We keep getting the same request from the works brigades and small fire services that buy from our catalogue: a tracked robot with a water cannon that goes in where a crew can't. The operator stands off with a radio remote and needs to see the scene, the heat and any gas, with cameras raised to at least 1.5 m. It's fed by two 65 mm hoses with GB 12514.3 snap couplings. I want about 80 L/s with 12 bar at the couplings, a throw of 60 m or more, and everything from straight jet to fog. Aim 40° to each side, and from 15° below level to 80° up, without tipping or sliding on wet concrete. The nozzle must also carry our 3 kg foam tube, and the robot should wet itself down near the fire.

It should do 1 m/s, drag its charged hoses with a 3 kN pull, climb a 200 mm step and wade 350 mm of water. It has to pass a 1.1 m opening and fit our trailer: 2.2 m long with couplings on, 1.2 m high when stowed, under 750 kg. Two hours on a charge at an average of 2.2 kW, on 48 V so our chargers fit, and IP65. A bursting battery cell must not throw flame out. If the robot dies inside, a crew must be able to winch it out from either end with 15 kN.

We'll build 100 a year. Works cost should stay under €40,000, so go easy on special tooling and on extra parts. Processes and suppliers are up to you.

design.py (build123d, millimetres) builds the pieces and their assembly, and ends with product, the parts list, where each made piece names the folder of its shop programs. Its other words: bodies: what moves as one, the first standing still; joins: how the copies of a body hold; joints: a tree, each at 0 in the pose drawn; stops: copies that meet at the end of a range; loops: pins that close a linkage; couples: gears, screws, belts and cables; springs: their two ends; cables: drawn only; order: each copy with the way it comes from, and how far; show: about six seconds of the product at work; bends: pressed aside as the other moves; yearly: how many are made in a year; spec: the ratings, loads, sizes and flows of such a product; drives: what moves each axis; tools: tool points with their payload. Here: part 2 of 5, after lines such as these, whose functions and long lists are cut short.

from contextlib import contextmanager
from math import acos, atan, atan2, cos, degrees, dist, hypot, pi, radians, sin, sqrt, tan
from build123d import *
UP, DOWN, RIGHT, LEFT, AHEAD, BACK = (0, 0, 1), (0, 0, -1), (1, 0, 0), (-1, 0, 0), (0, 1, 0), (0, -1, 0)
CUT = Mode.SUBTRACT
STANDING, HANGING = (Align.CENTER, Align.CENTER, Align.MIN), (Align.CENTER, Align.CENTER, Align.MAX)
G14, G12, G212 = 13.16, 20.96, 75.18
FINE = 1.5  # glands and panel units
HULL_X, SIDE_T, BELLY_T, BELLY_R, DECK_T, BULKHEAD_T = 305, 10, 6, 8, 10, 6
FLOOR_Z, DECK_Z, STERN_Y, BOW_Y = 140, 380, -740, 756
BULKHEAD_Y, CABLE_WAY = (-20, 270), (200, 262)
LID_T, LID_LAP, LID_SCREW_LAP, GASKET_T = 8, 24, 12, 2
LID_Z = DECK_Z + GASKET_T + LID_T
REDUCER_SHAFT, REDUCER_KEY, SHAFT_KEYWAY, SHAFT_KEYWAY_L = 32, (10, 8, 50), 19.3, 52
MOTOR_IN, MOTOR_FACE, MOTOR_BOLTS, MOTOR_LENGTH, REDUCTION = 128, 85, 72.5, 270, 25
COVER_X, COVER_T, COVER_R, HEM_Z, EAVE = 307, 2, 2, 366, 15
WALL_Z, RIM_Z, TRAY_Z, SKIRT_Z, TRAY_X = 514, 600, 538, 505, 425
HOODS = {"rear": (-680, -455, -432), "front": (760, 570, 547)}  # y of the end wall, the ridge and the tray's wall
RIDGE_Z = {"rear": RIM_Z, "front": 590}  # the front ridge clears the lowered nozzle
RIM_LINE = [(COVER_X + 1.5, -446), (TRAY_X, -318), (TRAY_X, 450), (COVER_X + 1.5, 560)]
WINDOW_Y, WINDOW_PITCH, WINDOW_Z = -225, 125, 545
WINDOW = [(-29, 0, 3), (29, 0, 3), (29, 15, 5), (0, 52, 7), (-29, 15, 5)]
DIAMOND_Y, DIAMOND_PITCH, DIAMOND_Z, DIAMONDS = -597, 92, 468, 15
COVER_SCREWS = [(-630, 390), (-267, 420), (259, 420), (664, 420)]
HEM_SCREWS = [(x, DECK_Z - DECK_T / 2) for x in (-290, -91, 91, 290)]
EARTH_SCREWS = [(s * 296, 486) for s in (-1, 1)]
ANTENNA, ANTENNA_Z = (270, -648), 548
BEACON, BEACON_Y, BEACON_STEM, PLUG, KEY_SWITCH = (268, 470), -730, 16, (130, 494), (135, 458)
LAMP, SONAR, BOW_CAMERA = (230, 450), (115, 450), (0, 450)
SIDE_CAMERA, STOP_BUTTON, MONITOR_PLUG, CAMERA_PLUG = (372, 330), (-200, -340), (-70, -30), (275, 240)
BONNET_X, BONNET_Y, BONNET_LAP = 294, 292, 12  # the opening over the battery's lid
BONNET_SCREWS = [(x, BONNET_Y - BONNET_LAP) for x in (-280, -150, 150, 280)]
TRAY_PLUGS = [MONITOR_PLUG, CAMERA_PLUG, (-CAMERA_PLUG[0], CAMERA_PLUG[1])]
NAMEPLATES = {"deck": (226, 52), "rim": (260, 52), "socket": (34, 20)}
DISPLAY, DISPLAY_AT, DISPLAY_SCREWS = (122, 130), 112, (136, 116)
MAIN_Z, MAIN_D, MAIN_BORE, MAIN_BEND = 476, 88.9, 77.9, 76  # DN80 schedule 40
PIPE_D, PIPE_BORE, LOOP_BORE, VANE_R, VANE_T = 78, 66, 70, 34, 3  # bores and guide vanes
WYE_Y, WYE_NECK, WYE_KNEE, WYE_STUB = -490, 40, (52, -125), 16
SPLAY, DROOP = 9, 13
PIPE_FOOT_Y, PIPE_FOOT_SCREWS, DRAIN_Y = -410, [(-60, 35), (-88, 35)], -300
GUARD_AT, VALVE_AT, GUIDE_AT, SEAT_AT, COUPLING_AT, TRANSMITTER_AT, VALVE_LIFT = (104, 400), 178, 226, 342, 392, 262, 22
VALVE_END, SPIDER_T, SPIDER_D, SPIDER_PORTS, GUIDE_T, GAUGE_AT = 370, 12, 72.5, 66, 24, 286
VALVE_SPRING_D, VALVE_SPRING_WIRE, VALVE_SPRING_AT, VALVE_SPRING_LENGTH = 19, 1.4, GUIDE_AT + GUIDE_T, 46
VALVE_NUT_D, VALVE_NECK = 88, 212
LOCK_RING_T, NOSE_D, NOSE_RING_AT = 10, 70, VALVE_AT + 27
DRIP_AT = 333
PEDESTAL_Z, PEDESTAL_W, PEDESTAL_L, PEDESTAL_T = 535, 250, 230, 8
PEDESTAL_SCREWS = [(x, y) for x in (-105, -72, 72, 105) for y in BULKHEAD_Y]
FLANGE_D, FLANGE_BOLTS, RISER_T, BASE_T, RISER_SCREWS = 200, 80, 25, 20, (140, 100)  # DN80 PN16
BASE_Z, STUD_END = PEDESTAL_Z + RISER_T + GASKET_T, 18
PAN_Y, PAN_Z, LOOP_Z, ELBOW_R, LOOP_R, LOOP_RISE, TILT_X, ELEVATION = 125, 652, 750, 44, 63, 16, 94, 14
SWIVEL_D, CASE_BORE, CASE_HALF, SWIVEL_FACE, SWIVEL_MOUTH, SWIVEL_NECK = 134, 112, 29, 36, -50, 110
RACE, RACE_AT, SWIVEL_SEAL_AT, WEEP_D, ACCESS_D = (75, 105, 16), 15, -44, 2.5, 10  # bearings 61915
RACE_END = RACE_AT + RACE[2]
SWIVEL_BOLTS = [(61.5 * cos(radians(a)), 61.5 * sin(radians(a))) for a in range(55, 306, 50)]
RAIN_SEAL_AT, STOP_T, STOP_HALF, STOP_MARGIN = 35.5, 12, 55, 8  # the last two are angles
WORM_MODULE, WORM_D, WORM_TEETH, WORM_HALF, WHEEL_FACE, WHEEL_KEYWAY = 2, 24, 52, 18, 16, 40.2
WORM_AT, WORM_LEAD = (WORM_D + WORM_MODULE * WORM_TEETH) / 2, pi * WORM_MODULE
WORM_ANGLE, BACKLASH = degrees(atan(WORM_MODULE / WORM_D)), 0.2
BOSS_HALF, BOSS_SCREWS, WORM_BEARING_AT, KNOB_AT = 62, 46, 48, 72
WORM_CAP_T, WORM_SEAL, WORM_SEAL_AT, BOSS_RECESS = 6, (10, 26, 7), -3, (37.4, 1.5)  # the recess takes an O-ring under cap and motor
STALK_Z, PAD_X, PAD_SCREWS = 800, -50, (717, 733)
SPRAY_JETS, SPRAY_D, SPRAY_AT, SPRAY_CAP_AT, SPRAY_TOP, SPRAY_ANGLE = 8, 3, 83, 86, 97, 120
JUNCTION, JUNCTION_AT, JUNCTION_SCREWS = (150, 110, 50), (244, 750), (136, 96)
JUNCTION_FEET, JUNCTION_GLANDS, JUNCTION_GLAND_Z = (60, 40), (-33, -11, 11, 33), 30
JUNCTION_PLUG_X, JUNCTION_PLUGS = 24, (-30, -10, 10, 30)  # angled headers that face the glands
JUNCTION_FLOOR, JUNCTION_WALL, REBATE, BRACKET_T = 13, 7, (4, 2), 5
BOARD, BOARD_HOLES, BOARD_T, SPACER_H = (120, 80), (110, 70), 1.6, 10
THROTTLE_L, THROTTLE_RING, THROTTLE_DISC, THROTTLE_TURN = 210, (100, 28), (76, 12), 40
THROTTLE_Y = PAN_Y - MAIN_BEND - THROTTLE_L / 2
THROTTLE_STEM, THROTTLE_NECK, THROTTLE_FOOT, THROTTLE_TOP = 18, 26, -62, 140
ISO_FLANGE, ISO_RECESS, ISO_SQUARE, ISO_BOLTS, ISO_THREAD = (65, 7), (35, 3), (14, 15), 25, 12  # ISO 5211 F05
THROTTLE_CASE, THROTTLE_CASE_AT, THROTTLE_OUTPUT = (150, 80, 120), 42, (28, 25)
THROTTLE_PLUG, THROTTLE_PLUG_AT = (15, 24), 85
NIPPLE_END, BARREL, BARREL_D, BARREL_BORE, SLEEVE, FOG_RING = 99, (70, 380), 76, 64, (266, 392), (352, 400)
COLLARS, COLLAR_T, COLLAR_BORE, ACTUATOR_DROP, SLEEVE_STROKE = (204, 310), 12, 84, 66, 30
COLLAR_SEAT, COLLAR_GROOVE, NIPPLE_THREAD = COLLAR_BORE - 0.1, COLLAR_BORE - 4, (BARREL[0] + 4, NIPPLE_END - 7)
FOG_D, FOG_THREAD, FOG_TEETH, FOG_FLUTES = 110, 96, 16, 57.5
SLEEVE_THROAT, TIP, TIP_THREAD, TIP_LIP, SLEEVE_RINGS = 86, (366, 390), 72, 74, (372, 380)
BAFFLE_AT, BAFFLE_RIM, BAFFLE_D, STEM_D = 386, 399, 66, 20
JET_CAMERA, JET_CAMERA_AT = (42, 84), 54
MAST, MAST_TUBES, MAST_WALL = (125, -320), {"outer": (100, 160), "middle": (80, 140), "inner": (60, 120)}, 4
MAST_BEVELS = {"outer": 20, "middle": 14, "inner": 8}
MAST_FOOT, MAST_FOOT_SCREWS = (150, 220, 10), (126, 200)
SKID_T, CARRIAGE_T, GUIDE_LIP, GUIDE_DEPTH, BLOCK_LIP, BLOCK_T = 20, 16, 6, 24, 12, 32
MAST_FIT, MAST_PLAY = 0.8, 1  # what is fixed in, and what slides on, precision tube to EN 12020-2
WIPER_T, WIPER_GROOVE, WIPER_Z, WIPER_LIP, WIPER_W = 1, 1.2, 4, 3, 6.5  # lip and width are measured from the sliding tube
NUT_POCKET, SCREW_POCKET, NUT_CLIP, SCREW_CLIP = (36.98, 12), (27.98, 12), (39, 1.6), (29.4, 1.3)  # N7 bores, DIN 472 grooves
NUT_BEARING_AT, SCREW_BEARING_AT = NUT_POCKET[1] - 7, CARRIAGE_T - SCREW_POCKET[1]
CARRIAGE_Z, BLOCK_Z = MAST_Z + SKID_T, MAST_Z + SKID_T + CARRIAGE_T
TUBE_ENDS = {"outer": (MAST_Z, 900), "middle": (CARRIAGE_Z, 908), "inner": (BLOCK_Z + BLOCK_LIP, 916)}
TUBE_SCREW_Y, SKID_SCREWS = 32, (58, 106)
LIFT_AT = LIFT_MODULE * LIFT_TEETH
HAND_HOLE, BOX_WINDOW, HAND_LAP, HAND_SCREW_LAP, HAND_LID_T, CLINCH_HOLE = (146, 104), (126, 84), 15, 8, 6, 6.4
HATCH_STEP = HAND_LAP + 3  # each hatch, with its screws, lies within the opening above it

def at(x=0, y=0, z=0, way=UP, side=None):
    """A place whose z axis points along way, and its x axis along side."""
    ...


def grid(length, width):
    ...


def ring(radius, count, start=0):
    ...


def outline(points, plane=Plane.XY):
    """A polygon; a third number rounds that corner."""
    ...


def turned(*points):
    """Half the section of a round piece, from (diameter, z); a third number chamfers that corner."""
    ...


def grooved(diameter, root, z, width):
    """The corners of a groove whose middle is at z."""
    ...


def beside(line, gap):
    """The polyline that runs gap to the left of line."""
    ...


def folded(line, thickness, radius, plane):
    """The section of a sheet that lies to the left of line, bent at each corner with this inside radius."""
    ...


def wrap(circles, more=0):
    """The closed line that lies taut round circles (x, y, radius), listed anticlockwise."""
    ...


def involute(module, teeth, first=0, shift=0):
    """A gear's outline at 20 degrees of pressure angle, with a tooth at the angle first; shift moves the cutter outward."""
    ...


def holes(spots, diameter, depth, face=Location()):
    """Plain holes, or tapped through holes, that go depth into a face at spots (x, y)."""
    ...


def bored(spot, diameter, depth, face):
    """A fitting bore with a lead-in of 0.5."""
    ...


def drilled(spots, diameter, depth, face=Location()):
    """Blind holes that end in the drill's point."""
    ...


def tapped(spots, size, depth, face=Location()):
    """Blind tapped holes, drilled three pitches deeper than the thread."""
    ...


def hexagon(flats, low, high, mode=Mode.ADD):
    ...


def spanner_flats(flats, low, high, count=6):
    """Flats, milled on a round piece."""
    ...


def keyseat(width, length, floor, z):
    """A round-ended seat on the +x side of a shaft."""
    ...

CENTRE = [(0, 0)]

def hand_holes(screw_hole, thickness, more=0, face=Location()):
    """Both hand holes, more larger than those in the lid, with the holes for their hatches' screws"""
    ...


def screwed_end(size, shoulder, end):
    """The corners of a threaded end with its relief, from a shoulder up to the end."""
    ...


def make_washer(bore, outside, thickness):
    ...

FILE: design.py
def make_reducer_output():
    (width, height, length), journal = REDUCER_KEY, REDUCER_SHAFT - 0.02
    with BuildPart() as shaft:
        revolve(turned((0, -MOTOR_IN - 19.8), (40, -MOTOR_IN - 19.8), (40, 5.9), (journal, 5.9), (journal, 58, 1), (0, 58)))
        with Locations((REDUCER_SHAFT / 2 - 1, 0, 6.5)):
            Box(height, width - 0.02, length, align=STANDING)
    return shaft.part


def make_reducer_input():
    with BuildPart() as coupling:
        revolve(turned((0, 18.5 - MOTOR_FACE), (32, 18.5 - MOTOR_FACE), (32, -7), (22, -7), (22, -52), (0, -52)))
    return coupling.part


def make_drive_motor():
    """130 frame, with the brake and encoder under its rear cap and a terminal box on top."""
    with BuildPart() as motor:
        extrude(outline([(*p, 8) for p in grid(130, 130)]), 12)
        extrude(outline(ring(67, 8, 22.5), Plane.XY.offset(12)), 180)
        revolve(turned((0, -5), (109.96, -5, 0.5), (109.96, 192), (116, 192), (116, MOTOR_LENGTH, 6), (0, MOTOR_LENGTH)))
        with Locations((0, 76, 150)):
            Box(56, 36, 70)
        holes(ring(MOTOR_BOLTS, 4, 45), 11, 12, Pos(0, 0, 12))
        holes(CENTRE, 22.1, 205, at(0, 0, -5, DOWN))
    return motor.part


def make_drive_rotor():
    with BuildPart() as rotor:
        revolve(turned((0, -50), (22, -50, 1), (22, 199.8), (0, 199.8)))
    return rotor.part


# ---------------------------------------------------------------- cover


def hood_slope(end):
    """A hood's sloping face at its lower edge: y runs up the slope, z points out."""
    wall, ridge, _ = HOODS[end]
    way = 1 if ridge > wall else -1
    return at(0, wall, WALL_Z, (0, -way * (RIDGE_Z[end] - WALL_Z), abs(ridge - wall)), (way, 0, 0))


REAR_WALL, FRONT_WALL = at(0, HOODS["rear"][0], 0, BACK), at(0, HOODS["front"][0], 0, AHEAD, LEFT)


def hood_sheet(end, wall_face, play=0):
    """End wall, slope, ridge and tray wall in one sheet, with an eave folded down at 45 degrees along each side of the slope."""
    wall, ridge, tray = HOODS[end]
    line = [(wall, HEM_Z), (wall, WALL_Z), (ridge, RIDGE_Z[end]), (tray, RIDGE_Z[end]), (tray, TRAY_Z)]
    crease, length = COVER_X - EAVE, dist(line[1], line[2])
    extrude(folded(line if ridge < wall else line[::-1], COVER_T, COVER_R, Plane.YZ), crease - 4, both=True)
    eaves = [(COVER_X, -EAVE), (crease, 0), (-crease, 0), (-COVER_X, -EAVE)]
    extrude(folded(eaves, COVER_T, COVER_R, Plane(hood_slope(end) * at(0, length - 2, 0, BACK))), length - 6)
    half = [(HULL_X - play, HEM_Z), (HULL_X - play, WALL_Z - EAVE), (crease + 2, WALL_Z - 4)]
    extrude(outline(half + [(-x, z) for x, z in reversed(half)], Plane(wall_face)), -COVER_T)


def make_rear_hood():
    slope = hood_slope("rear")
    with BuildPart() as hood:
        hood_sheet("rear", REAR_WALL)
        with BuildSketch(Plane(REAR_WALL)):
            with Locations((0, 461)):
                SlotCenterToCenter(125, 86)
        extrude(amount=-COVER_T, mode=CUT)
        holes([(s * x, z) for s in (-1, 1) for x, z in (BEACON, PLUG)] + [KEY_SWITCH], 16.3, COVER_T, REAR_WALL)
        holes(HEM_SCREWS, 5, COVER_T, REAR_WALL)
        holes(EARTH_SCREWS, CLINCH_HOLE, COVER_T, REAR_WALL)
        with Locations(slope * Pos(0, DISPLAY_AT)):
            Box(*DISPLAY, COVER_T, align=HANGING, mode=CUT)
        holes(grid(*DISPLAY_SCREWS), 4.5, COVER_T, slope * Pos(0, DISPLAY_AT))
        holes([(s * ANTENNA[0], 34) for s in (-1, 1)], 14, COVER_T, slope)
        for s in (-1, 1):
            for vent in ([(93, 136), (122, 178), (250, 178), (232, 136)], [(93, 86), (215, 86), (237, 52)]):
                line = [(s * x, y) for x, y in vent]
                extrude(outline(beside(line, 1.5) + beside(line, -1.5)[::-1], Plane(slope)), -COVER_T, mode=CUT)
    return hood.part


def make_front_hood():
    with BuildPart() as hood:
        hood_sheet("front", FRONT_WALL, 1)
        holes(HEM_SCREWS, 5, COVER_T, FRONT_WALL)
        holes([(s * x, z) for s in (-1, 1) for x, z in (LAMP, SONAR)] + [BOW_CAMERA], 25.5, COVER_T, FRONT_WALL)
    return hood.part


def make_bonnet_floor():
    """It lifts off with the front hood, which lays the battery's lid bare"""
    x, start, end = BONNET_X + BONNET_LAP, BONNET_Y - 2 * BONNET_LAP, HOODS["front"][2]
    with BuildPart() as floor:
        extrude(outline([(-x, start, 8), (x, start, 8), (x, end, 8), (-x, end, 8)]), -COVER_T)
        holes(BONNET_SCREWS, 6.5, COVER_T)
    return floor.part


def gable(end):
    """The flank's corners under one hood, from the hem to the tray's floor."""
    wall, ridge, tray = HOODS[end]
    drop = (EAVE + COVER_T * cos(pi / 4)) * hypot(1, (RIDGE_Z[end] - WALL_Z) / (ridge - wall))
    return [(wall, HEM_Z), (wall, WALL_Z - drop), (ridge, RIDGE_Z[end] - drop), (tray, RIDGE_Z[end] - drop), (tray, TRAY_Z)]


def make_cover_flank():
    diamond = [(7.5 * (i - j), 9.5 * (i + j - 3)) for i in range(4) for j in range(4)]
    with BuildPart() as flank:
        extrude(outline(gable("front") + gable("rear")[::-1]), -COVER_T)
        holes([(DIAMOND_Y + k * DIAMOND_PITCH + y, DIAMOND_Z + z) for k in range(DIAMONDS) for y, z in diamond], 7, COVER_T)
        holes(COVER_SCREWS, 7, COVER_T)
    return flank.part


def make_tray_floor():
    start, end = HOODS["rear"][2], HOODS["front"][2]
    edge = [(*p, COVER_R) for p in beside(RIM_LINE, COVER_T)]
    with BuildPart() as floor:
        with BuildSketch():
            add(outline(edge + [(-x, y, r) for x, y, r in reversed(edge)]))
            with Locations((0, (start + end) / 2)):
                Rectangle(2 * TRAY_X, end - start, mode=Mode.INTERSECT)
            with Locations((MAST[0], MAST[1] - 10)):
                RectangleRounded(MAST_FOOT[0] + 6, MAST_FOOT[1] + 26, 10, mode=CUT)
            with Locations((0, end)):
                RectangleRounded(2 * BONNET_X, 2 * (end - BONNET_Y), 10, mode=CUT)
        extrude(amount=-COVER_T)
        hand_holes(CLINCH_HOLE, COVER_T, HATCH_STEP)
        holes(BONNET_SCREWS, CLINCH_HOLE, COVER_T)
        holes([(0, PAN_Y)], FLANGE_D + 8, COVER_T)
        holes([STOP_BUTTON] + [(s * SIDE_CAMERA[0], SIDE_CAMERA[1]) for s in (-1, 1)], 25.5, COVER_T)
        holes(TRAY_PLUGS, 20.5, COVER_T)
        holes([(s * (TRAY_X - 20), y) for s in (-1, 1) for y in (-300, 65, 430)], 12, COVER_T)  # drains
    return floor.part


def make_right_rim():
    with BuildPart() as rim:
        extrude(folded(RIM_LINE, COVER_T, COVER_R, Plane.XY.offset(SKIRT_Z)), RIM_Z - SKIRT_Z)
        for a, b in zip(RIM_LINE, RIM_LINE[1:]):
            way = (Vector(b) - Vector(a)).normalized()
            spots = [WINDOW_Y - a[1] + k * WINDOW_PITCH for k in range(6)] if a[0] == b[0] else [dist(a, b) / 2 + s * 37 for s in (-1, 1)]
            for spot in spots:
                extrude(outline(WINDOW, Plane(Vector(*a, WINDOW_Z) + way * spot, x_dir=way, z_dir=(way.Y, -way.X, 0))), -COVER_T, mode=CUT)
    return rim.part


def make_left_rim():
    with BuildPart() as rim:
        add(make_right_rim())
        mirror(about=Plane.YZ, mode=Mode.REPLACE)
    return rim.part


def make_antenna_boss():
    with BuildPart() as boss:
        Cylinder(20, 40, align=HANGING)
        split(bisect_by=Plane(Pos(0, -ANTENNA[1], -ANTENNA_Z) * hood_slope("rear")))
        Hole(6)
    return boss.part


def make_nameplate(place):
    with BuildPart() as plate:
        extrude(outline([(*p, 3) for p in grid(*NAMEPLATES[place])]), 1)
    return plate.part


# ---------------------------------------------------------------- inlets and manifold


def inlet_mouth(side):
    """A mouth of the wye, from the wye's fork; z points out along the inlet, y up."""
    splay, droop = radians(SPLAY), radians(DROOP)
    way = Vector(side * sin(splay) * cos(droop), -cos(splay) * cos(droop), -sin(droop))
    return at(*(Vector(side * WYE_KNEE[0], WYE_KNEE[1]) + way * WYE_STUB), way, (cos(splay), side * sin(splay), 0))


def wye_form(branch, main):
    """The wye's outside, or its waterway: two mitred branches that meet in a ball."""
    knee, mouth = Vector(*WYE_KNEE), Plane(inlet_mouth(1))
    mitre = Plane(knee, z_dir=knee.normalized() + mouth.z_dir)
    with BuildPart() as stub:
        with Locations(mouth):
            Cylinder(branch / 2, 3 * WYE_STUB, align=HANGING)
        split(bisect_by=mitre)
    with BuildPart() as form:
        with Locations(Plane((0, 0, 0), x_dir=UP, z_dir=knee)):
            Cylinder(branch / 2, knee.length + WYE_STUB, align=STANDING)
        split(bisect_by=mitre, keep=Keep.BOTTOM)
        add(stub.part)
        split(bisect_by=Plane.YZ)
        mirror(about=Plane.YZ)
        revolve(outline([(0, -main / 2), (main / 2, -main / 2, main / 2 - 2), (main / 2, WYE_NECK), (0, WYE_NECK)]), Axis.Y)
    return form.part


def make_wye():
    with BuildPart() as wye:
        add(wye_form(PIPE_D, MAIN_D))
        add(wye_form(PIPE_BORE, MAIN_BORE), mode=CUT)
    return wye.part


def make_main_pipe():
    start, end = WYE_Y + WYE_NECK, THROTTLE_Y - THROTTLE_L / 2
    with BuildPart() as pipe:
        with BuildSketch(Plane.XZ.offset(-end)):
            Circle(MAIN_D / 2)
            Circle(MAIN_BORE / 2, mode=CUT)
        extrude(amount=end - start)
        holes([(0, DRAIN_Y)], G14, MAIN_D)
    return pipe.part


def make_throttle_body():
    """A butterfly valve with weld ends in the main's bore; the water runs along x"""
    top = Pos(0, 0, THROTTLE_TOP)
    with BuildPart() as body:
        with Locations(at(way=RIGHT)):
            Cylinder(MAIN_D / 2, THROTTLE_L)
            Cylinder(THROTTLE_RING[0] / 2, THROTTLE_RING[1])
        with Locations(top):
            Cylinder(THROTTLE_NECK / 2, THROTTLE_TOP - THROTTLE_FOOT, align=HANGING)
            Cylinder(ISO_FLANGE[0] / 2, ISO_FLANGE[1], align=HANGING)
        holes(CENTRE, MAIN_BORE, THROTTLE_L, at(THROTTLE_L / 2, way=RIGHT))
        holes(CENTRE, THROTTLE_STEM + 0.1, THROTTLE_TOP - THROTTLE_FOOT - 5, top)
        bored((0, 0), *ISO_RECESS, top)
        holes(ring(ISO_BOLTS, 4, 45), 6.6, ISO_FLANGE[1], top)
    return body.part


def make_throttle_disc():
    """Edge on, it lets the full flow by; turned, it halves the nozzle's pressure and recoil. It never shuts the main"""
    (diameter, thickness), (square, height), foot, shoulder = THROTTLE_DISC, ISO_SQUARE, THROTTLE_FOOT + 5.2, THROTTLE_TOP - ISO_RECESS[1]
    with BuildPart() as disc:
        revolve(Rot(90, 0, 0) * turned((0, -thickness / 2), (diameter / 2, -thickness / 2), (diameter, -1.5), (diameter, 1.5),
                                       (diameter / 2, thickness / 2), (0, thickness / 2)), Axis.Y)
        revolve(turned((0, foot), (THROTTLE_STEM, foot), (THROTTLE_STEM, -32), (thickness - 2, -16), (thickness - 2, 16), (THROTTLE_STEM, 32),
                       (THROTTLE_STEM, THROTTLE_TOP + height, 1), (0, THROTTLE_TOP + height)))
        spanner_flats(square, shoulder, THROTTLE_TOP + height, 4)
    return disc.part


THROTTLE_SOCKET = at(THROTTLE_CASE_AT - THROTTLE_CASE[0] / 2, 0, THROTTLE_PLUG_AT, LEFT)
THROTTLE_SPIGOT = 0.5 - ISO_RECESS[1]


def make_throttle_actuator():
    """Its spigot centres it on the valve's flange, and its keyed plug faces the left hand hole"""
    (length, width, height), spigot = THROTTLE_CASE, ISO_RECESS[0] - 0.2
    with BuildPart() as actuator:
        extrude(outline([(x + THROTTLE_CASE_AT, y, 12) for x, y in grid(length, width)]), height)
        revolve(turned((0, THROTTLE_SPIGOT), (spigot, THROTTLE_SPIGOT, 0.5), (spigot, 0), (0, 0)))
        with Locations(THROTTLE_SOCKET):
            Cylinder(THROTTLE_PLUG[0] / 2, THROTTLE_PLUG[1], align=STANDING)
        holes(CENTRE, THROTTLE_OUTPUT[0] + 0.1, THROTTLE_OUTPUT[1] + 0.2, at(z=THROTTLE_SPIGOT, way=DOWN))
        holes(ring(ISO_BOLTS, 4, 45), 6, ISO_THREAD, at(way=DOWN))
    return actuator.part


def make_throttle_output():
    (diameter, length), (square, height) = THROTTLE_OUTPUT, ISO_SQUARE
    with BuildPart() as output:
        Cylinder(diameter / 2, length, align=STANDING)
        with BuildSketch():
            RegularPolygon(square / 2 + 0.05, 4, major_radius=False)
        extrude(amount=height + 5, mode=CUT)
        chamfer(output.faces().sort_by(Axis.Z)[0].inner_wires()[0].edges(), 1)
    return output.part


def bend_form(diameter, radius):
    """A solid quarter turn that rises along the z axis from -radius and leaves toward +x."""
    with BuildPart() as form:
        with BuildSketch(Plane.XY.offset(-radius)):
            Circle(diameter / 2)
        revolve(axis=Axis((radius, 0, -radius), AHEAD), revolution_arc=90)
    return form.part


def elbow_waterway():
    """The bore of a monitor's elbow, parted by a cast-in guide vane that keeps the water on the inside of the turn"""
    with BuildPart() as waterway:
        with BuildSketch(Plane.XY.offset(-ELBOW_R)) as section:
            Circle(LOOP_BORE / 2)
            with Locations((ELBOW_R - VANE_R, 0)):
                Rectangle(VANE_T, PIPE_D, mode=CUT)
            fillet(section.vertices().filter_by(lambda corner: abs(corner.Y) > VANE_T), 1.5)
        revolve(axis=Axis((ELBOW_R, 0, -ELBOW_R), AHEAD), revolution_arc=90)
    return waterway.part


def make_main_elbow():
    with BuildPart() as elbow:
        add(bend_form(MAIN_D, MAIN_BEND))
        add(bend_form(MAIN_BORE, MAIN_BEND), mode=CUT)
    return elbow.part


def make_pipe_foot():
    """Its screws stand beside the main, where a driver reaches them"""
    height = MAIN_Z - LID_Z
    with BuildPart() as foot:
        extrude(folded([(0, height - 28), (0, 0), (52, 0)], 4, 5, Plane.YZ.offset(42)), 144, dir=LEFT)
        holes(CENTRE, MAIN_D, 4, at(0, 0, height, BACK))
        holes(PIPE_FOOT_SCREWS, 10, 4, Pos(0, 0, 4))
    return foot.part

def make_riser_flange():
    seat = MAIN_Z + MAIN_BEND - PEDESTAL_Z
    with BuildPart() as flange:
        revolve(turned((104, 0), (FLANGE_D, 0, 1), (FLANGE_D, RISER_T, 1), (MAIN_BORE, RISER_T), (MAIN_BORE, seat), (104, seat)))
        holes(ring(FLANGE_BOLTS, 8, 22.5), 16, RISER_T, Pos(0, 0, RISER_T))
        holes(grid(*RISER_SCREWS), 10, RISER_T, Pos(0, 0, RISER_T))
    return flange.part


def make_pedestal():
    """A hat section that leads the recoil into both bulkheads; the main enters by a slot from behind"""
    height, wall, toe = PEDESTAL_Z - DECK_Z - PEDESTAL_T, PEDESTAL_L / 2 - PEDESTAL_T, BULKHEAD_Y[1] - PAN_Y + 20
    with BuildPart() as pedestal:
        extrude(folded([(-toe, 0), (-wall, 0), (-wall, height), (wall, height), (wall, 0), (toe, 0)], PEDESTAL_T, 10, Plane.YZ), PEDESTAL_W / 2, both=True)
        extrude(outline([(-52, -toe - 1), (52, -toe - 1), (52, 52, 50), (-52, 52, 50)]), 2 * height, mode=CUT)
        holes([(x, y - PAN_Y) for x, y in PEDESTAL_SCREWS], 11, PEDESTAL_T, Pos(0, 0, PEDESTAL_T))
        holes(grid(*RISER_SCREWS), 11, PEDESTAL_T, Pos(0, 0, height + PEDESTAL_T))
    return pedestal.part


def make_flange_gasket():
    with BuildPart() as gasket:
        add(make_washer(80, FLANGE_D, GASKET_T))
        holes(ring(FLANGE_BOLTS, 8, 22.5), 16.2, GASKET_T, Pos(0, 0, GASKET_T))
    return gasket.part


def make_inlet_gasket():
    return make_washer(SPIDER_PORTS, 72.6, GASKET_T)


def make_inlet_socket():
    with BuildPart() as socket:
        revolve(turned((PIPE_BORE, 0), (PIPE_D, 0), (86, 8), (86, 36, 1), (G212, 36), (G212, 19), (76, 19), (76, 14), (PIPE_BORE, 14)))
    return socket.part


def spanner_holes(diameter, z, depth):
    """Two holes for a hook spanner."""
    for s in (-1, 1):
        drilled(CENTRE, 6, depth, at(s * diameter / 2, 0, z, (s, 0, 0)))


def make_inlet_adapter():
    """G 2 1/2 at both ends, with a rubber guard. An O-ring on its nose seals in the valve body's bore, however that is turned."""
    guard, neck, nose, end = GUARD_AT[0], VALVE_AT - LOCK_RING_T - 4, NOSE_D - 0.15, NOSE_RING_AT + 5
    with BuildPart() as adapter:
        revolve(turned((62, 16), (G212, 16, 1.5), (G212, 38), (71, 38), (71, 43), (76, 43), (76, 84), (88, 90), (88, guard), (86, guard), (86, guard + 22),
                       (92, guard + 22), (92, 146, 3), (78, 146), (78, neck - 5), (71, neck - 5), (71, neck), (G212, neck), (G212, VALVE_AT + 15, 1.5),
                       (nose, VALVE_AT + 15), *grooved(nose, NOSE_D - 4, NOSE_RING_AT, 3.4), (nose, end, 1), (62, end)))
        spanner_holes(92, 135, 5)
    return adapter.part


def make_lock_ring():
    """The valve body is screwed on and turned until its drip valve hangs lowest; this ring is then jammed against it"""
    with BuildPart() as lock:
        revolve(turned((G212, -LOCK_RING_T), (VALVE_NUT_D, -LOCK_RING_T, 1), (VALVE_NUT_D, 0, 1), (G212, 0)))
        spanner_holes(VALVE_NUT_D, -LOCK_RING_T / 2, 3)
    return lock.part


def make_coupling_guard():
    with BuildPart() as guard:
        revolve(outline([(42, 0), (52, 0, 6), (52, 22, 6), (42, 22)], Plane.XZ))
    return guard.part


DRIP_PORT, GAUGE_PORT = at(0, -48, DRIP_AT, BACK), at(48, 0, GAUGE_AT, RIGHT)


def make_valve_body():
    """The chamber round the lifted poppet is as open as the seat, narrows gently along the poppet's tail, and drains at its lowest point."""
    thread, seal, end, chamber, bore = VALVE_AT + 16, NOSE_RING_AT + 8, VALVE_END, SEAT_AT - VALVE_LIFT - 8, SPIDER_D + 0.1
    with BuildPart() as body:
        revolve(turned((G212, VALVE_AT), (VALVE_NUT_D, VALVE_AT, 2), (VALVE_NUT_D, VALVE_NECK, 2), (78, VALVE_NECK),
                       (78, 224), (86, 224), (86, 240), (96, 245), (96, end, 2),
                       (86, end, 1), (86, end - 8), (85, end - 8), (85, SEAT_AT + 3), (86, SEAT_AT + 3), (86, chamber), (bore, chamber - 40),
                       (bore, GUIDE_AT), (PIPE_BORE, GUIDE_AT), (PIPE_BORE, seal), (NOSE_D, seal), (NOSE_D, thread + 5, 0.8), (76, thread + 5), (76, thread),
                       (G212, thread)))
        spanner_flats(83, VALVE_AT, VALVE_NECK, 8)
        holes(CENTRE, 24, 3, at(0, -48, TRANSMITTER_AT, BACK))
        holes(CENTRE, G14, 96, at(0, -48, TRANSMITTER_AT, BACK))
        holes(CENTRE, G14, 8, DRIP_PORT)
        holes(CENTRE, 6, 12, GAUGE_PORT)
    return body.part


def make_valve_seat():
    """It screws home against the body's end, with an O-ring behind its M85 x 2 thread."""
    shoulder = VALVE_END
    with BuildPart() as seat:
        revolve(turned((58, SEAT_AT, 3), (85, SEAT_AT, 1.5), (85, shoulder - 4), (81, shoulder - 4), (81, shoulder), (92, shoulder), (92, shoulder + 7, 3),
                       (78, shoulder + 7), (78, COUPLING_AT - 1), (71, COUPLING_AT - 1), (71, COUPLING_AT + 4), (G212, COUPLING_AT + 4),
                       (G212, COUPLING_AT + 22, 1.5), (58, COUPLING_AT + 22)))
    return seat.part


def make_poppet():
    """Its pointed nose and long tail lead the water round it with little loss"""
    stop, tail = VALVE_SPRING_AT + VALVE_LIFT, VALVE_SPRING_AT + VALVE_SPRING_LENGTH
    with BuildPart() as poppet:
        revolve(turned((0, GUIDE_AT - 2), (9.9, GUIDE_AT - 2, 1), (9.9, stop), (15, stop), (15, tail), (20, tail), (58, SEAT_AT - 14), (64, SEAT_AT - 4),
                       (64, SEAT_AT), (54, SEAT_AT + 5), (6, SEAT_AT + 27), (0, SEAT_AT + 27)))
    return poppet.part


def make_valve_spring():
    """The room that its coils take"""
    return make_washer(VALVE_SPRING_D - 2 * VALVE_SPRING_WIRE, VALVE_SPRING_D, VALVE_SPRING_LENGTH)


def spider_blank(length):
    return turned((10, 0), (SPIDER_D, 0, 0.5), (SPIDER_D, length, 0.5), (10, length))


def make_spider(length):
    """A ring with three spokes that holds a stem in the middle of the waterway"""
    with BuildPart() as spider:
        revolve(spider_blank(length))
        with BuildSketch() as ports:
            Circle(SPIDER_PORTS / 2)
            Circle(10, mode=CUT)
            with PolarLocations(SPIDER_D / 4, 3, 90):
                Rectangle(SPIDER_D / 2, 3, mode=CUT)
            fillet(ports.vertices(), 4.5)
        extrude(amount=length, mode=CUT)
    return spider.part


def make_poppet_guide():
    return make_spider(GUIDE_T)


def make_hose_coupling():
    """The female half of a 65 mm snap coupling, with the hose's male half latched in it."""
    with BuildPart() as coupling:
        revolve(turned((G212, 0), (90, 0), (90, 8), (86, 8), (86, 30), (94, 30), (94, 46, 4), (80, 50), (80, 66), (94, 72), (94, 88), (100, 88), (100, 104, 2),
                       (92, 104), (92, 112, 3), (82, 112), (82, 122, 2), (58, 122), (58, 24), (G212, 24)))
        with Locations((0, 0, 104)), PolarLocations(45, 3, 60):
            Box(10, 8, 16, align=STANDING)
        for x, y in ring(1, 4, 45):
            holes(CENTRE, 6, 4, at(40 * x, 40 * y, 58, (x, y, 0), UP))
    return coupling.part


# ---------------------------------------------------------------- monitor


def swivel_seats(z=0):
    """The corners of a swivel's wet end, whose wheel is at z: flange, spigot, one bearing's seat and the seal's groove"""
    spigot, seal = CASE_BORE - 0.05, SWIVEL_SEAL_AT
    corners = [(SWIVEL_NECK, -SWIVEL_FACE), (SWIVEL_D, -SWIVEL_FACE), (SWIVEL_D, -CASE_HALF), (spigot, -CASE_HALF), (spigot, -RACE_AT, 0.5),
               (RACE[1], -RACE_AT, 0.5), (RACE[1], -RACE_END), (97, -RACE_END), (97, -RACE_END - 0.5), (90, -RACE_END - 0.5), (90, seal + 9), (75.4, seal + 9),
               *grooved(75.4, 85, seal + 3, 6)[::-1], (75.4, seal - 3), (PIPE_BORE, seal - 3)]
    return [(diameter, z + level, *more) for diameter, level, *more in corners]


def swivel_holes(z=0):
    """The flange's bolt holes, and a weep hole between seal and bearing."""
    holes(SWIVEL_BOLTS, 5.5, SWIVEL_FACE - CASE_HALF, Pos(0, 0, z - CASE_HALF))
    holes(CENTRE, WEEP_D, 24, at(-SWIVEL_D / 2, 0, z - RACE_END - 2.3, LEFT))


def make_monitor_base():
    """One piece with the pan swivel's wet end; a driver reaches that end's screws through the lower flange."""
    with BuildPart() as base:
        revolve(turned((MAIN_BORE, 0), (FLANGE_D, 0, 1), (FLANGE_D, BASE_T, 1), (SWIVEL_NECK, BASE_T), *swivel_seats(PAN_Z - BASE_Z), (PIPE_BORE, BASE_T + 8)))
        holes(ring(FLANGE_BOLTS, 8, 22.5), 18, BASE_T, Pos(0, 0, BASE_T))
        holes(SWIVEL_BOLTS, ACCESS_D, BASE_T, Pos(0, 0, BASE_T))
        swivel_holes(PAN_Z - BASE_Z)
    return base.part


def make_swivel_flange():
    """The tilt swivel's wet end, with a socket that centres it on the loop for welding."""
    socket, lip = PIPE_D + 0.6, SWIVEL_MOUTH - 3
    with BuildPart() as flange:
        revolve(turned((PIPE_BORE, SWIVEL_MOUTH, (LOOP_BORE - PIPE_BORE) / 2), (socket, SWIVEL_MOUTH), (socket, lip), (92, lip), (SWIVEL_NECK, lip + 9), *swivel_seats()))
        swivel_holes()
    return flange.part


def make_swivel_cover():
    with BuildPart() as cover:
        revolve(turned((RACE[1], RACE_AT, 0.5), (CASE_BORE - 0.05, RACE_AT, 0.5), (CASE_BORE - 0.05, CASE_HALF), (SWIVEL_D, CASE_HALF), (SWIVEL_D, SWIVEL_FACE, 1),
                       (108, SWIVEL_FACE), (102, SWIVEL_FACE + 3), (82.6, SWIVEL_FACE + 3, 1), (82.6, RACE_END + 1), (97, RACE_END + 1),
                       (97, RACE_END + 0.1), (RACE[1], RACE_END + 0.1)))
        holes(SWIVEL_BOLTS, 5.5, SWIVEL_FACE - CASE_HALF, Pos(0, 0, SWIVEL_FACE))
    return cover.part


def make_spindle(end):
    """A circlip takes the water's thrust; an O-ring in the collar keeps rain out of the gear case."""
    nose = SWIVEL_SEAL_AT - 2.5
    with BuildPart() as spindle:
        revolve(turned((PIPE_BORE, nose), (RACE[0], nose, 1), *grooved(RACE[0], 72, -RACE_END - 1.325, 2.65), (RACE[0], RACE_END), (82, RACE_END),
                       *grooved(82, 77.6, RAIN_SEAL_AT, 4), (82, SWIVEL_FACE + 4), (PIPE_D, SWIVEL_FACE + 6), (PIPE_D, end, 1.5), (LOOP_BORE, end), (PIPE_BORE, end - 20)))
        keyseat(8, 25, 35, 0)
    return spindle.part


def make_pan_spindle():
    return make_spindle(LOOP_Z - ELBOW_R - PAN_Z)


def make_stop_finger():
    """One of a spindle's two meets the stop block just past each end of the range"""
    with BuildPart() as finger:
        extrude(outline([(30, -16), (50, -7), (66, -7, 3), (66, 7, 3), (50, 7), (30, 16)]), -6)
        holes(CENTRE, PIPE_D, 6)
    return finger.part


def make_stop_block():
    """Two of the swivel cover's bolts hold it"""
    with BuildPart() as block:
        revolve(Rot(0, 0, 180 - STOP_HALF) * turned((110, -STOP_T), (136, -STOP_T), (136, 0), (110, 0)), revolution_arc=2 * STOP_HALF)
        holes(SWIVEL_BOLTS[2:4], 5.5, STOP_T)
    return block.part


def make_tilt_spindle():
    return make_spindle(TILT_X - ELBOW_R)


GREASE_PORT = at(WORM_AT + CASE_HALF, way=RIGHT)


def make_worm_case():
    with BuildPart() as case:
        with BuildSketch() as plan:
            Circle(SWIVEL_D / 2)
            Rectangle(WORM_AT + CASE_HALF, 2 * BOSS_HALF, align=(Align.MIN, Align.CENTER))
            fillet(plan.vertices().filter_by_position(Axis.X, 1, WORM_AT), 12)
        extrude(amount=CASE_HALF, both=True)
        holes(CENTRE, CASE_BORE, 2 * CASE_HALF, at(z=CASE_HALF, side=LEFT))
        holes(CENTRE, 32, 2 * BOSS_HALF, at(WORM_AT, BOSS_HALF, 0, AHEAD))
        for s in (-1, 1):
            holes(CENTRE, *BOSS_RECESS, at(WORM_AT, s * BOSS_HALF, 0, (0, s, 0)))
        chamfer([e for e in case.edges().filter_by(GeomType.CIRCLE) if round(2 * e.radius) in (CASE_BORE, 32)], 0.5)
        for s in (-1, 1):
            tapped(SWIVEL_BOLTS, 5, 13, at(0, 0, s * CASE_HALF, (0, 0, s)))
            tapped(grid(BOSS_SCREWS, BOSS_SCREWS), 4, 8, at(WORM_AT, s * BOSS_HALF, 0, (0, s, 0)))
        holes(CENTRE, 6, CASE_HALF, GREASE_PORT)
    return case.part


def make_grease_nipple():
    with BuildPart() as nipple:
        revolve(turned((0, -5.5), (6, -5.5, 0.5), (6, 3), (4, 5), (6.5, 7), (6.5, 10, 1.5), (0, 10)))
        hexagon(7, 0, 3)
    return nipple.part


def make_worm_wheel():
    """Its throat wraps round the worm, so that their flanks touch along a line"""
    twist, throat = degrees(tan(radians(WORM_ANGLE)) / (WORM_MODULE * WORM_TEETH / 2)), WORM_TIP / 2
    sections = [Pos(0, 0, z) * involute(WORM_MODULE, WORM_TEETH, twist * z, throat - sqrt(throat**2 - z**2)) for z in (-WHEEL_FACE / 2, 0, WHEEL_FACE / 2)]
    with BuildPart() as wheel:
        loft(sections)
        revolve(turned((0, -RACE_AT), (88, -RACE_AT, 2), (88, RACE_AT, 2), (0, RACE_AT)))
        revolve(turned((0, -RACE_AT), (76, -RACE_AT), (75.09, 0.5 - RACE_AT), (75.09, RACE_AT - 0.5), (76, RACE_AT), (0, RACE_AT)), mode=CUT)
        Box(WHEEL_KEYWAY, 8, 2 * RACE_AT, align=(Align.MIN, Align.CENTER, Align.CENTER), mode=CUT)  # DIN 6885-3 keyway
    return wheel.part


WORM_ROOT, WORM_TIP = WORM_D - 2.5 * WORM_MODULE, WORM_D + 2 * WORM_MODULE
WORM_GROOVE = WORM_LEAD / 2 - 2.5 * WORM_MODULE * tan(radians(20))  # wide at the root
WORM_END, TANG_T, TANG_DEPTH = WORM_BEARING_AT + 10, 4, 8


def worm_blank():
    return turned((0, -KNOB_AT - 18), (9.97, -KNOB_AT - 18, 0.5), (9.97, -WORM_END), (12, -WORM_END, 0.5), (12, -WORM_BEARING_AT), (17, -WORM_BEARING_AT),
                  (17, -WORM_HALF), (WORM_TIP, -WORM_HALF, 3), (WORM_TIP, WORM_HALF, 3), (17, WORM_HALF), (17, WORM_BEARING_AT), (12, WORM_BEARING_AT),
                  (12, WORM_END, 0.5), (0, WORM_END))


def make_worm():
    """Single start, right hand; a slot in one end takes the gearmotor's tang, a flat on the other the knob's screw."""
    flare = WORM_GROOVE / 2 + (WORM_TIP + 1 - WORM_ROOT) / 2 * tan(radians(20))
    with BuildPart() as groove:
        with BuildLine() as turn:
            Helix(WORM_LEAD, WORM_LEAD, WORM_D / 2)
        gap = [(WORM_ROOT / 2, -WORM_GROOVE / 2), (WORM_TIP / 2 + 0.5, -flare), (WORM_TIP / 2 + 0.5, flare), (WORM_ROOT / 2, WORM_GROOVE / 2)]
        sweep(outline(gap, Plane.XZ), turn.line, is_frenet=True)
    with BuildPart() as worm:
        revolve(worm_blank())
        for k in range(-4, 4):
            add(Pos(0, 0, k * WORM_LEAD) * Rot(0, 0, 180) * groove.part, mode=CUT)
        with Locations((0, 0, WORM_END)):
            Box(14, TANG_T, TANG_DEPTH, align=HANGING, mode=CUT)
        with Locations((6, 0, -KNOB_AT - 9)):
            Box(4, 12, 8, mode=CUT)
    return worm.part


def make_worm_cap():
    """It holds a lip seal round the knob's shaft."""
    top = Pos(0, 0, WORM_CAP_T)
    with BuildPart() as cap:
        extrude(outline([(*p, 5) for p in grid(2 * CASE_HALF, 2 * CASE_HALF)]), WORM_CAP_T)
        Cylinder(15.97, BOSS_HALF - WORM_END - 0.1, align=HANGING)
        holes(CENTRE, WORM_SEAL[1], 2 * WORM_CAP_T, Pos(0, 0, WORM_SEAL_AT + WORM_SEAL[2]))
        chamfer(cap.edges().group_by(Axis.Z)[0], 0.5)
        holes(CENTRE, 10.5, WORM_CAP_T, top)
        holes(grid(BOSS_SCREWS, BOSS_SCREWS), 4.5, WORM_CAP_T, top)
    return cap.part


def make_hand_knob():
    with BuildPart() as knob:
        revolve(turned((0, 0), (24, 0, 1), (24, 16), (34, 20), (34, 48, 3), (0, 48)))
        spanner_flats(30, 17, 48)
        drilled(CENTRE, 10, 22, at(way=DOWN))
        holes(CENTRE, 4, 12, at(12, 0, 9, RIGHT))
    return knob.part


def make_monitor_motor():
    pilot = WORM_END - BOSS_HALF
    with BuildPart() as motor:
        extrude(outline([(*p, 5) for p in grid(2 * CASE_HALF, 2 * CASE_HALF)]), 5)
        revolve(turned((0, 40), (10.1, 40), (10.1, 0), (26, 0), (26, pilot), (31.95, pilot), (31.95, 5), (42, 5), (42, 40), (55, 40, 2), (55, 155, 4), (0, 155)))
        holes(CENTRE, 10.1, 5, Pos(0, 0, 5))
        holes(grid(BOSS_SCREWS, BOSS_SCREWS), 4.5, 5, Pos(0, 0, 5))
    return motor.part


def make_monitor_motor_shaft():
    root = WORM_END - BOSS_HALF + 0.5
    with BuildPart() as shaft:
        revolve(turned((0, root), (10, root), (10, 39.8), (0, 39.8)))
        with Locations((0, 0, root)):
            Box(9, TANG_T - 0.05, TANG_DEPTH, align=HANGING)
    return shaft.part


def riser_elbow_form():
    """The elbow's outside, with the sprinkler's boss and the junction box's pad."""
    with BuildPart() as form:
        add(bend_form(PIPE_D, ELBOW_R))
        with Locations((0, 0, STALK_Z - LOOP_Z)):
            Cylinder(15, 62, align=HANGING)
        with BuildSketch(Plane((PAD_X, 0, sum(PAD_SCREWS) / 2 - LOOP_Z), x_dir=UP, z_dir=RIGHT)):
            SlotCenterToCenter(PAD_SCREWS[1] - PAD_SCREWS[0], 18)
        extrude(amount=35)
    return form.part


def make_riser_elbow():
    with BuildPart() as elbow:
        add(riser_elbow_form())
        add(elbow_waterway(), mode=CUT)
        holes(CENTRE, 19, STALK_Z - LOOP_Z, at(z=STALK_Z - LOOP_Z, side=AHEAD))
        holes(CENTRE, G12, 16, Pos(0, 0, STALK_Z - LOOP_Z))
        for z in PAD_SCREWS:
            tapped(CENTRE, 6, 8.5, at(PAD_X, 0, z - LOOP_Z, LEFT))
    return elbow.part


LOOP_LEG = TILT_X - SWIVEL_MOUTH - ELBOW_R


def loop_form(diameter):
    """A half turn about the z axis, on the +x side, whose rear leg reaches back to the riser elbow."""
    with BuildPart() as form:
        with BuildSketch(Plane.YZ) as section:
            with Locations((-LOOP_R, 0)):
                Circle(diameter / 2)
        revolve(axis=Axis.Z, revolution_arc=180)
        extrude(section.sketch, -LOOP_LEG)
    return form.part


def make_monitor_loop():
    with BuildPart() as loop:
        add(loop_form(PIPE_D))
        add(loop_form(LOOP_BORE), mode=CUT)
    return loop.part


def make_outlet_elbow():
    with BuildPart() as elbow:
        add(bend_form(PIPE_D, ELBOW_R))
        add(elbow_waterway(), mode=CUT)
    return elbow.part


def make_sprinkler_pipe():
    with BuildPart() as pipe:
        revolve(turned((12, -14), (G12, -14, 1.2), (G12, -4), (18, -4), (18, 0), (30, 0), (30, 26), (36, 26, 1), (36, 56, 1), (G12, 56), (G12, 40), (19, 40), (19, 34), (12, 34)))
        spanner_flats(32, 25, 56)
    return pipe.part


def make_sprinkler_head():
    """A ring of level jets leaves its neck inside the cap's skirt."""
    seat = SPRAY_CAP_AT
    with BuildPart() as head:
        revolve(turned((0, -14), (G12, -14, 1.2), (G12, -4), (18, -4), (18, 0), (24, 0), (24, 26), (30, 40), (30, 48), (35, 48), (35, 53), (27, 53), (27, 62),
                       (38, 62), (38, 67), (24, 67), (24, seat), (17.6, seat), (17.6, seat + 2.5), (20, seat + 3.7), (20, SPRAY_TOP, 1), (0, SPRAY_TOP)))
        drilled(CENTRE, 12, SPRAY_AT + 16, at(0, 0, -14, DOWN))
        for x, y in ring(1, SPRAY_JETS, 22.5):
            holes(CENTRE, SPRAY_D, 8, at(12 * x, 12 * y, SPRAY_AT, (x, y, 0), UP))
    return head.part


def make_sprinkler_cap():
    """The hollow cone under it spreads the jets, and turns them down as a curtain over the robot."""
    skirt = SPRAY_CAP_AT - 10 / tan(radians(SPRAY_ANGLE / 2))
    with BuildPart() as cap:
        revolve(turned((20, SPRAY_CAP_AT), (24, SPRAY_CAP_AT), (44, skirt), (46, skirt), (46, SPRAY_TOP, 3), (20, SPRAY_TOP)))
    return cap.part


def make_box_bracket():
    length, (y, z) = JUNCTION[0], JUNCTION_AT
    with BuildPart() as bracket:
        extrude(outline([(PAN_Y - y - 14, -44, 6), (length / 2 - 25, -44, 6), (length / 2 - 25, 34, 6), (-length / 2, 34, 6), (PAN_Y - y - 14, 0, 6)]), -BRACKET_T)
        holes([(PAN_Y - y, screw - z) for screw in PAD_SCREWS], 6.6, BRACKET_T)
        holes(grid(*JUNCTION_FEET), 4.5, BRACKET_T)
    return bracket.part


def junction_room(more, z):
    """The outline that lies more outside the junction box's inner wall."""
    length, width = [size + 2 * (more - JUNCTION_WALL) for size in JUNCTION[:2]]
    return outline([(*p, 22 + more) for p in grid(length, width)], Plane.XY.offset(z))


def make_junction_box():
    """Every screw's hole is blind, and the lid stops on the rim round the gasket's rebate."""
    length, width, height = JUNCTION
    with BuildPart() as box:
        extrude(outline([(*p, 7) for p in grid(length, width)]), height)
        extrude(junction_room(0, JUNCTION_FLOOR), height, mode=CUT)
        extrude(junction_room(REBATE[0], height), -REBATE[1], mode=CUT)
        tapped(grid(*JUNCTION_SCREWS), 4, 10, Pos(0, 0, height))
        tapped(grid(*JUNCTION_FEET), 4, 8, at(way=DOWN))
        tapped(grid(*BOARD_HOLES), 3, 7, Pos(0, 0, JUNCTION_FLOOR))
        holes([(y, JUNCTION_GLAND_Z) for y in JUNCTION_GLANDS], 12, 12, at(length / 2, 0, 0, RIGHT))
        holes(CENTRE, 12, 12, at(-length / 2, 0, JUNCTION_GLAND_Z, LEFT))
    return box.part


def make_junction_gasket():
    """Closed-cell foam, which the lid squeezes by a third"""
    with BuildPart() as gasket:
        extrude(junction_room(REBATE[0], 0), 1.5 * REBATE[1])
        extrude(junction_room(0, 0), 1.5 * REBATE[1], mode=CUT)
    return gasket.part


def make_junction_lid():
    with BuildPart() as lid:
        extrude(outline([(*p, 7) for p in grid(*JUNCTION[:2])]), -4)
        holes(grid(*JUNCTION_SCREWS), 4.5, 4)
    return lid.part


def make_board():
    with BuildPart() as board:
        Box(*BOARD, BOARD_T, align=STANDING)
        holes(grid(*BOARD_HOLES), 3.2, BOARD_T, Pos(0, 0, BOARD_T))
    return board.part


def make_monitor_board():
    """Each angled header stands on a peg, the supply's on two."""
    x, (supply, *others) = JUNCTION_PLUG_X + 5.8, JUNCTION_PLUGS
    with BuildPart() as board:
        add(make_board())
        holes([(-x, 0), *[(x, y) for y in (supply - 2.35, supply + 2.35, *others)]], 3, BOARD_T, Pos(0, 0, BOARD_T))
    return board.part


# ---------------------------------------------------------------- nozzle


def make_outlet_nipple():
    """Its nose squeezes a gasket against the spider, and so out against the barrel's counterbore."""
    start, end = NIPPLE_THREAD
    with BuildPart() as nipple:
        revolve(turned((PIPE_BORE, ELBOW_R + 16), (LOOP_BORE, ELBOW_R), (PIPE_D, ELBOW_R), (PIPE_D, BARREL[0] - 1), (71, BARREL[0] - 1), (71, start), (G212, start),
                       (G212, end - 1.5), (72.2, end), (72.2, NIPPLE_END, 0.5), (PIPE_BORE, NIPPLE_END)))
    return nipple.part


def make_camera_bracket():
    reach = hypot(*JET_CAMERA)
    with BuildPart() as bracket:
        extrude(outline([(0, -21), (reach + 21, -21, 20), (reach + 21, 21, 20), (0, 21)]), -4)
        holes(CENTRE, PIPE_D, 4)
        holes([(reach, 0)], 16.3, 4)
    return bracket.part


def make_nozzle_spider():
    return make_spider(SPIDER_T)


def collar_groove(z):
    return grooved(COLLAR_SEAT, COLLAR_GROOVE, z + COLLAR_T / 2, 5.4)


def make_barrel():
    (start, end), seat, collar, relief, slide = BARREL, NIPPLE_END + GASKET_T + SPIDER_T, COLLARS[0], NIPPLE_THREAD[1], BARREL_D - 0.25
    ribs = [p for low, high in ((134, 148), (166, 180)) for p in ((BARREL_D, low), (86, low, 2), (86, high, 2), (BARREL_D, high))]
    neck, root = TIP[0] - 0.5, TIP_THREAD - 1.6 * FINE
    with BuildPart() as barrel:
        revolve(turned((G212, start), (86, start, 2), (86, 118, 3), (BARREL_D, 118), *ribs,
                       (BARREL_D, collar - 8), (88, collar - 8, 2), (88, collar), (COLLAR_SEAT, collar), *collar_groove(collar),
                       (COLLAR_SEAT, collar + COLLAR_T + 2, 1), (slide, collar + COLLAR_T + 2), (slide, neck, 0.5), (root, neck), (root, neck + 3),
                       (TIP_THREAD, neck + 3), (TIP_THREAD, end, 1), (BARREL_BORE, end, 0.5),
                       (BARREL_BORE, seat, 1), (72.6, seat), (72.6, relief + 5), (76, relief + 5), (76, relief), (G212, relief)))
    return barrel.part


def make_nozzle_tip():
    """Its O-rings seal in the sleeve's throat, so that the water finds no step to push on; two holes take a pin spanner"""
    (start, end), seat, slide = TIP, BARREL[1], SLEEVE_THROAT - 0.25
    grooves = [p for z in SLEEVE_RINGS for p in grooved(slide, SLEEVE_THROAT - 5, z, 4)]
    with BuildPart() as tip:
        revolve(turned((TIP_THREAD, start), (slide, start, 1), *grooves, (slide, end, 0.5), (TIP_LIP, end), (BARREL_BORE, end - 4.2), (BARREL_BORE, seat),
                       (TIP_THREAD + 0.6, seat), (TIP_THREAD + 0.6, seat - 3.5), (TIP_THREAD, seat - 3.5)))
        drilled(ring(40, 2, 45), 3, 3, Pos(0, 0, end))
    return tip.part


def make_nozzle_stem():
    start, shoulder = NIPPLE_END - 12, NIPPLE_END + GASKET_T + SPIDER_T
    with BuildPart() as stem:
        revolve(turned((0, start), (10, start, 1), (10, shoulder - 3), (8, shoulder - 3), (8, shoulder), (STEM_D, shoulder), (STEM_D, BAFFLE_AT),
                       *screwed_end(10, BAFFLE_AT, BAFFLE_AT + 20)))
    return stem.part


def make_baffle():
    """The ring between its rim and the tip's lip is the waterway's narrowest, and passes about 80 L/s with 12 bar at the couplings; two holes take a pin spanner."""
    end = BAFFLE_AT + 20
    with BuildPart() as baffle:
        revolve(turned((10, BAFFLE_AT), (STEM_D, BAFFLE_AT), (34, BAFFLE_AT + 7.5), (BAFFLE_D, BAFFLE_RIM), (BAFFLE_D, end, 1), (10, end)))
        drilled(ring(20, 2), 5, 6, Pos(0, 0, end))
    return baffle.part


def make_nozzle_sleeve():
    """Drawn back, it lets the water fan out from the baffle; run forward, its throat gathers it into a jet."""
    (start, end), seat, throat, shoulder = SLEEVE, COLLARS[1] + COLLAR_T, TIP[0] - SLEEVE_STROKE - 1, FOG_RING[0]
    with BuildPart() as sleeve:
        revolve(turned((BARREL_D, start, 1), (COLLAR_SEAT, start, 0.5), *collar_groove(COLLARS[1]), (COLLAR_SEAT, seat), (92, seat), (92, seat + 8),
                       (104, shoulder - 6), (104, shoulder), (FOG_THREAD - 3, shoulder), (FOG_THREAD - 3, shoulder + 5), (FOG_THREAD, shoulder + 5),
                       (FOG_THREAD, end, 1.5), (SLEEVE_THROAT, end, 2), (SLEEVE_THROAT, throat), (BARREL_D, throat, 1)))
    return sleeve.part


def make_fog_ring():
    start, end = FOG_RING
    with BuildPart() as fog:
        revolve(turned((FOG_THREAD, start), (FOG_D, start, 3), *grooved(FOG_D, FOG_D - 5, start + 23, 6), (FOG_D, end, 3),
                       (FOG_THREAD + 2, end), (FOG_THREAD + 2, SLEEVE[1]), (FOG_THREAD, SLEEVE[1])))
        holes(ring(FOG_FLUTES, FOG_TEETH), 12, end - start, Pos(0, 0, end))
        with Locations((0, 0, end)), PolarLocations(FOG_D / 2 - 4, FOG_TEETH):
            Box(16, 8, 7, align=HANGING, mode=CUT)
    return fog.part


def make_nozzle_collar():
    """Two set screws reach into a groove of the barrel or the sleeve; its lug takes one end of the actuator."""
    with BuildPart() as collar:
        extrude(Face(wrap([(0, 0, 48), (0, -ACTUATOR_DROP, 9)])), COLLAR_T, dir=UP)
        Hole(COLLAR_BORE / 2 + 0.1)
        holes([(0, -ACTUATOR_DROP)], 6.6, COLLAR_T, Pos(0, 0, COLLAR_T))
        for s in (-1, 1):
            holes(CENTRE, 5, 8, at(s * 48, 0, COLLAR_T / 2, (s, 0, 0)))
    return collar.part


ACTUATOR_LENGTH = COLLARS[1] - COLLARS[0] - COLLAR_T


def make_nozzle_actuator():
    with BuildPart() as actuator:
        extrude(Face(wrap([(0, 0, 17), (0, -26, 19)])), ACTUATOR_LENGTH - 10, dir=UP)
        holes(CENTRE, 14.1, 62, Pos(0, 0, ACTUATOR_LENGTH - 10))
        holes(CENTRE, 6, 14, at(way=DOWN))
    return actuator.part


def make_actuator_rod():
    with BuildPart() as rod:
        revolve(turned((0, ACTUATOR_LENGTH - 72), (14, ACTUATOR_LENGTH - 72), (14, ACTUATOR_LENGTH), (0, ACTUATOR_LENGTH)))
        holes(CENTRE, 6, 14, Pos(0, 0, ACTUATOR_LENGTH))
    return rod.part


# ---------------------------------------------------------------- mast and sensor head


def tube_screws(tube, z):
    """Four places on a mast tube's broad faces, looking out."""
    return [at(s * MAST_TUBES[tube][0] / 2, y, z, (s, 0, 0)) for s in (-1, 1) for y in (-TUBE_SCREW_Y, TUBE_SCREW_Y)]


TUBE_SCREW_Z = {"outer": [TUBE_ENDS["outer"][1] - GUIDE_DEPTH / 2],
                "middle": [TUBE_ENDS["middle"][1] - GUIDE_DEPTH / 2, CARRIAGE_Z + CARRIAGE_T / 2],
                "inner": [BLOCK_Z + (BLOCK_LIP + BLOCK_T) / 2]}


def tube_outline(tube, more, radius, z=0):
    """A rectangle with bevelled and rounded corners that is more larger than a mast tube."""
    width, length = MAST_TUBES[tube]
    with BuildSketch(Plane.XY.offset(z)) as section:
        Rectangle(width + more, length + more)
        chamfer(section.vertices(), MAST_BEVELS[tube] + more * (1 - cos(pi / 4)))
        fillet(section.vertices(), radius)
    return section.sketch.face()


def make_mast_tube(tube):
    start, end = TUBE_ENDS[tube]
    with BuildPart() as box:
        extrude(tube_outline(tube, 0, 6), end - start)
        extrude(tube_outline(tube, -2 * MAST_WALL, 2), end - start, mode=CUT)
        with Locations(*[place for z in TUBE_SCREW_Z[tube] for place in tube_screws(tube, z - start)]):
            CounterSinkHole(2.25, 4.5, MAST_WALL, 90)
    return box.part


def make_mast_foot():
    width, length, thickness = MAST_FOOT
    with BuildPart() as foot:
        extrude(outline([(*p, 10) for p in grid(width, length)]), -thickness)
        holes(grid(*MAST_FOOT_SCREWS), 9, thickness)
        with BuildSketch(Plane((0, length / 2, 0), x_dir=AHEAD, z_dir=UP)):  # a drain under the tube's wall
            SlotOverall(110, 12)
        extrude(amount=-thickness, mode=CUT)
        with Locations(at(0, -LIFT_AT, -thickness, DOWN)):
            CounterBoreHole(3.3, 5.5, 6.5, thickness)
    return foot.part

def make_mast_guide(tube, inner):
    """A bush in the top of one tube, in which the next one slides; its mouth is opened for the wiper's lip to bend both ways"""
    with BuildPart() as guide:
        extrude(tube_outline(tube, 0, 6), GUIDE_LIP)
        extrude(tube_outline(tube, -2 * MAST_WALL - MAST_FIT, 3), -GUIDE_DEPTH)
        extrude(tube_outline(inner, MAST_PLAY, 6.5), GUIDE_DEPTH, both=True, mode=CUT)
        extrude(tube_outline(inner, 2 * WIPER_LIP, 6 + WIPER_LIP, 1), GUIDE_LIP, mode=CUT)
        extrude(tube_outline(inner, 2 * WIPER_W, 6 + WIPER_W, WIPER_Z), WIPER_GROOVE / 2, both=True, mode=CUT)
        for place in tube_screws(tube, -GUIDE_DEPTH / 2):
            holes(CENTRE, 5, 12, place)
    return guide.part


def make_mast_wiper(tube):
    """Its rim lies loose in a guide's groove, and its thin free lip bends along the tube that slides there"""
    with BuildPart() as wiper:
        extrude(tube_outline(tube, 2 * WIPER_W, 6 + WIPER_W), WIPER_T)
        extrude(tube_outline(tube, -0.6, 5.7), WIPER_T, mode=CUT)
    return wiper.part


def make_mast_skid():
    """It slides in the outer tube, round the lift's gears"""
    with BuildPart() as skid:
        extrude(tube_outline("outer", -2 * MAST_WALL - MAST_PLAY, 4), SKID_T)
        extrude(outline([(*p, 22) for p in grid(50, 124)]), SKID_T, mode=CUT)
        with Locations(*[at(x, y, 0, DOWN) for x, y in grid(*SKID_SCREWS)]):
            CounterBoreHole(2.25, 4, 12, SKID_T)
    return skid.part


def make_mast_carriage():
    """The middle stage's floor: it holds the gearmotor, and the bearings of nut and screw, each between a shoulder and a circlip"""
    top, below = Pos(0, 0, CARRIAGE_T), at(way=DOWN, side=LEFT)
    with BuildPart() as carriage:
        extrude(tube_outline("middle", -2 * MAST_WALL - MAST_FIT, 3), CARRIAGE_T)
        holes([(0, -LIFT_AT)], 34, CARRIAGE_T, top)
        bored((0, -LIFT_AT), *NUT_POCKET, below)
        holes([(0, -LIFT_AT)], *NUT_CLIP, Pos(0, 0, NUT_BEARING_AT))
        holes([(0, LIFT_AT)], 24, CARRIAGE_T, top)
        bored((0, LIFT_AT), *SCREW_POCKET, top)
        holes([(0, LIFT_AT)], *SCREW_CLIP, Pos(0, 0, SCREW_BEARING_AT + 8 + SCREW_CLIP[1]))
        holes(CENTRE, 22, CARRIAGE_T, top)
        holes(grid(42, 40), 6, CARRIAGE_T, top)  # drains, clear of the gears
        with Locations(*[at(x, y, 0, DOWN) for x, y in ring(17, 2)]):
            CounterBoreHole(2.25, 4, 6, CARRIAGE_T)
        tapped(grid(*SKID_SCREWS), 4, 10, below)
        for place in tube_screws("middle", CARRIAGE_T / 2):
            tapped(CENTRE, 4, 8, place * Pos(0, 0, -MAST_WALL - MAST_FIT / 2))
    return carriage.part


NUT_LOCK = at(12, LIFT_AT, BLOCK_T - 5, RIGHT)  # where a set screw bears on the lift nut
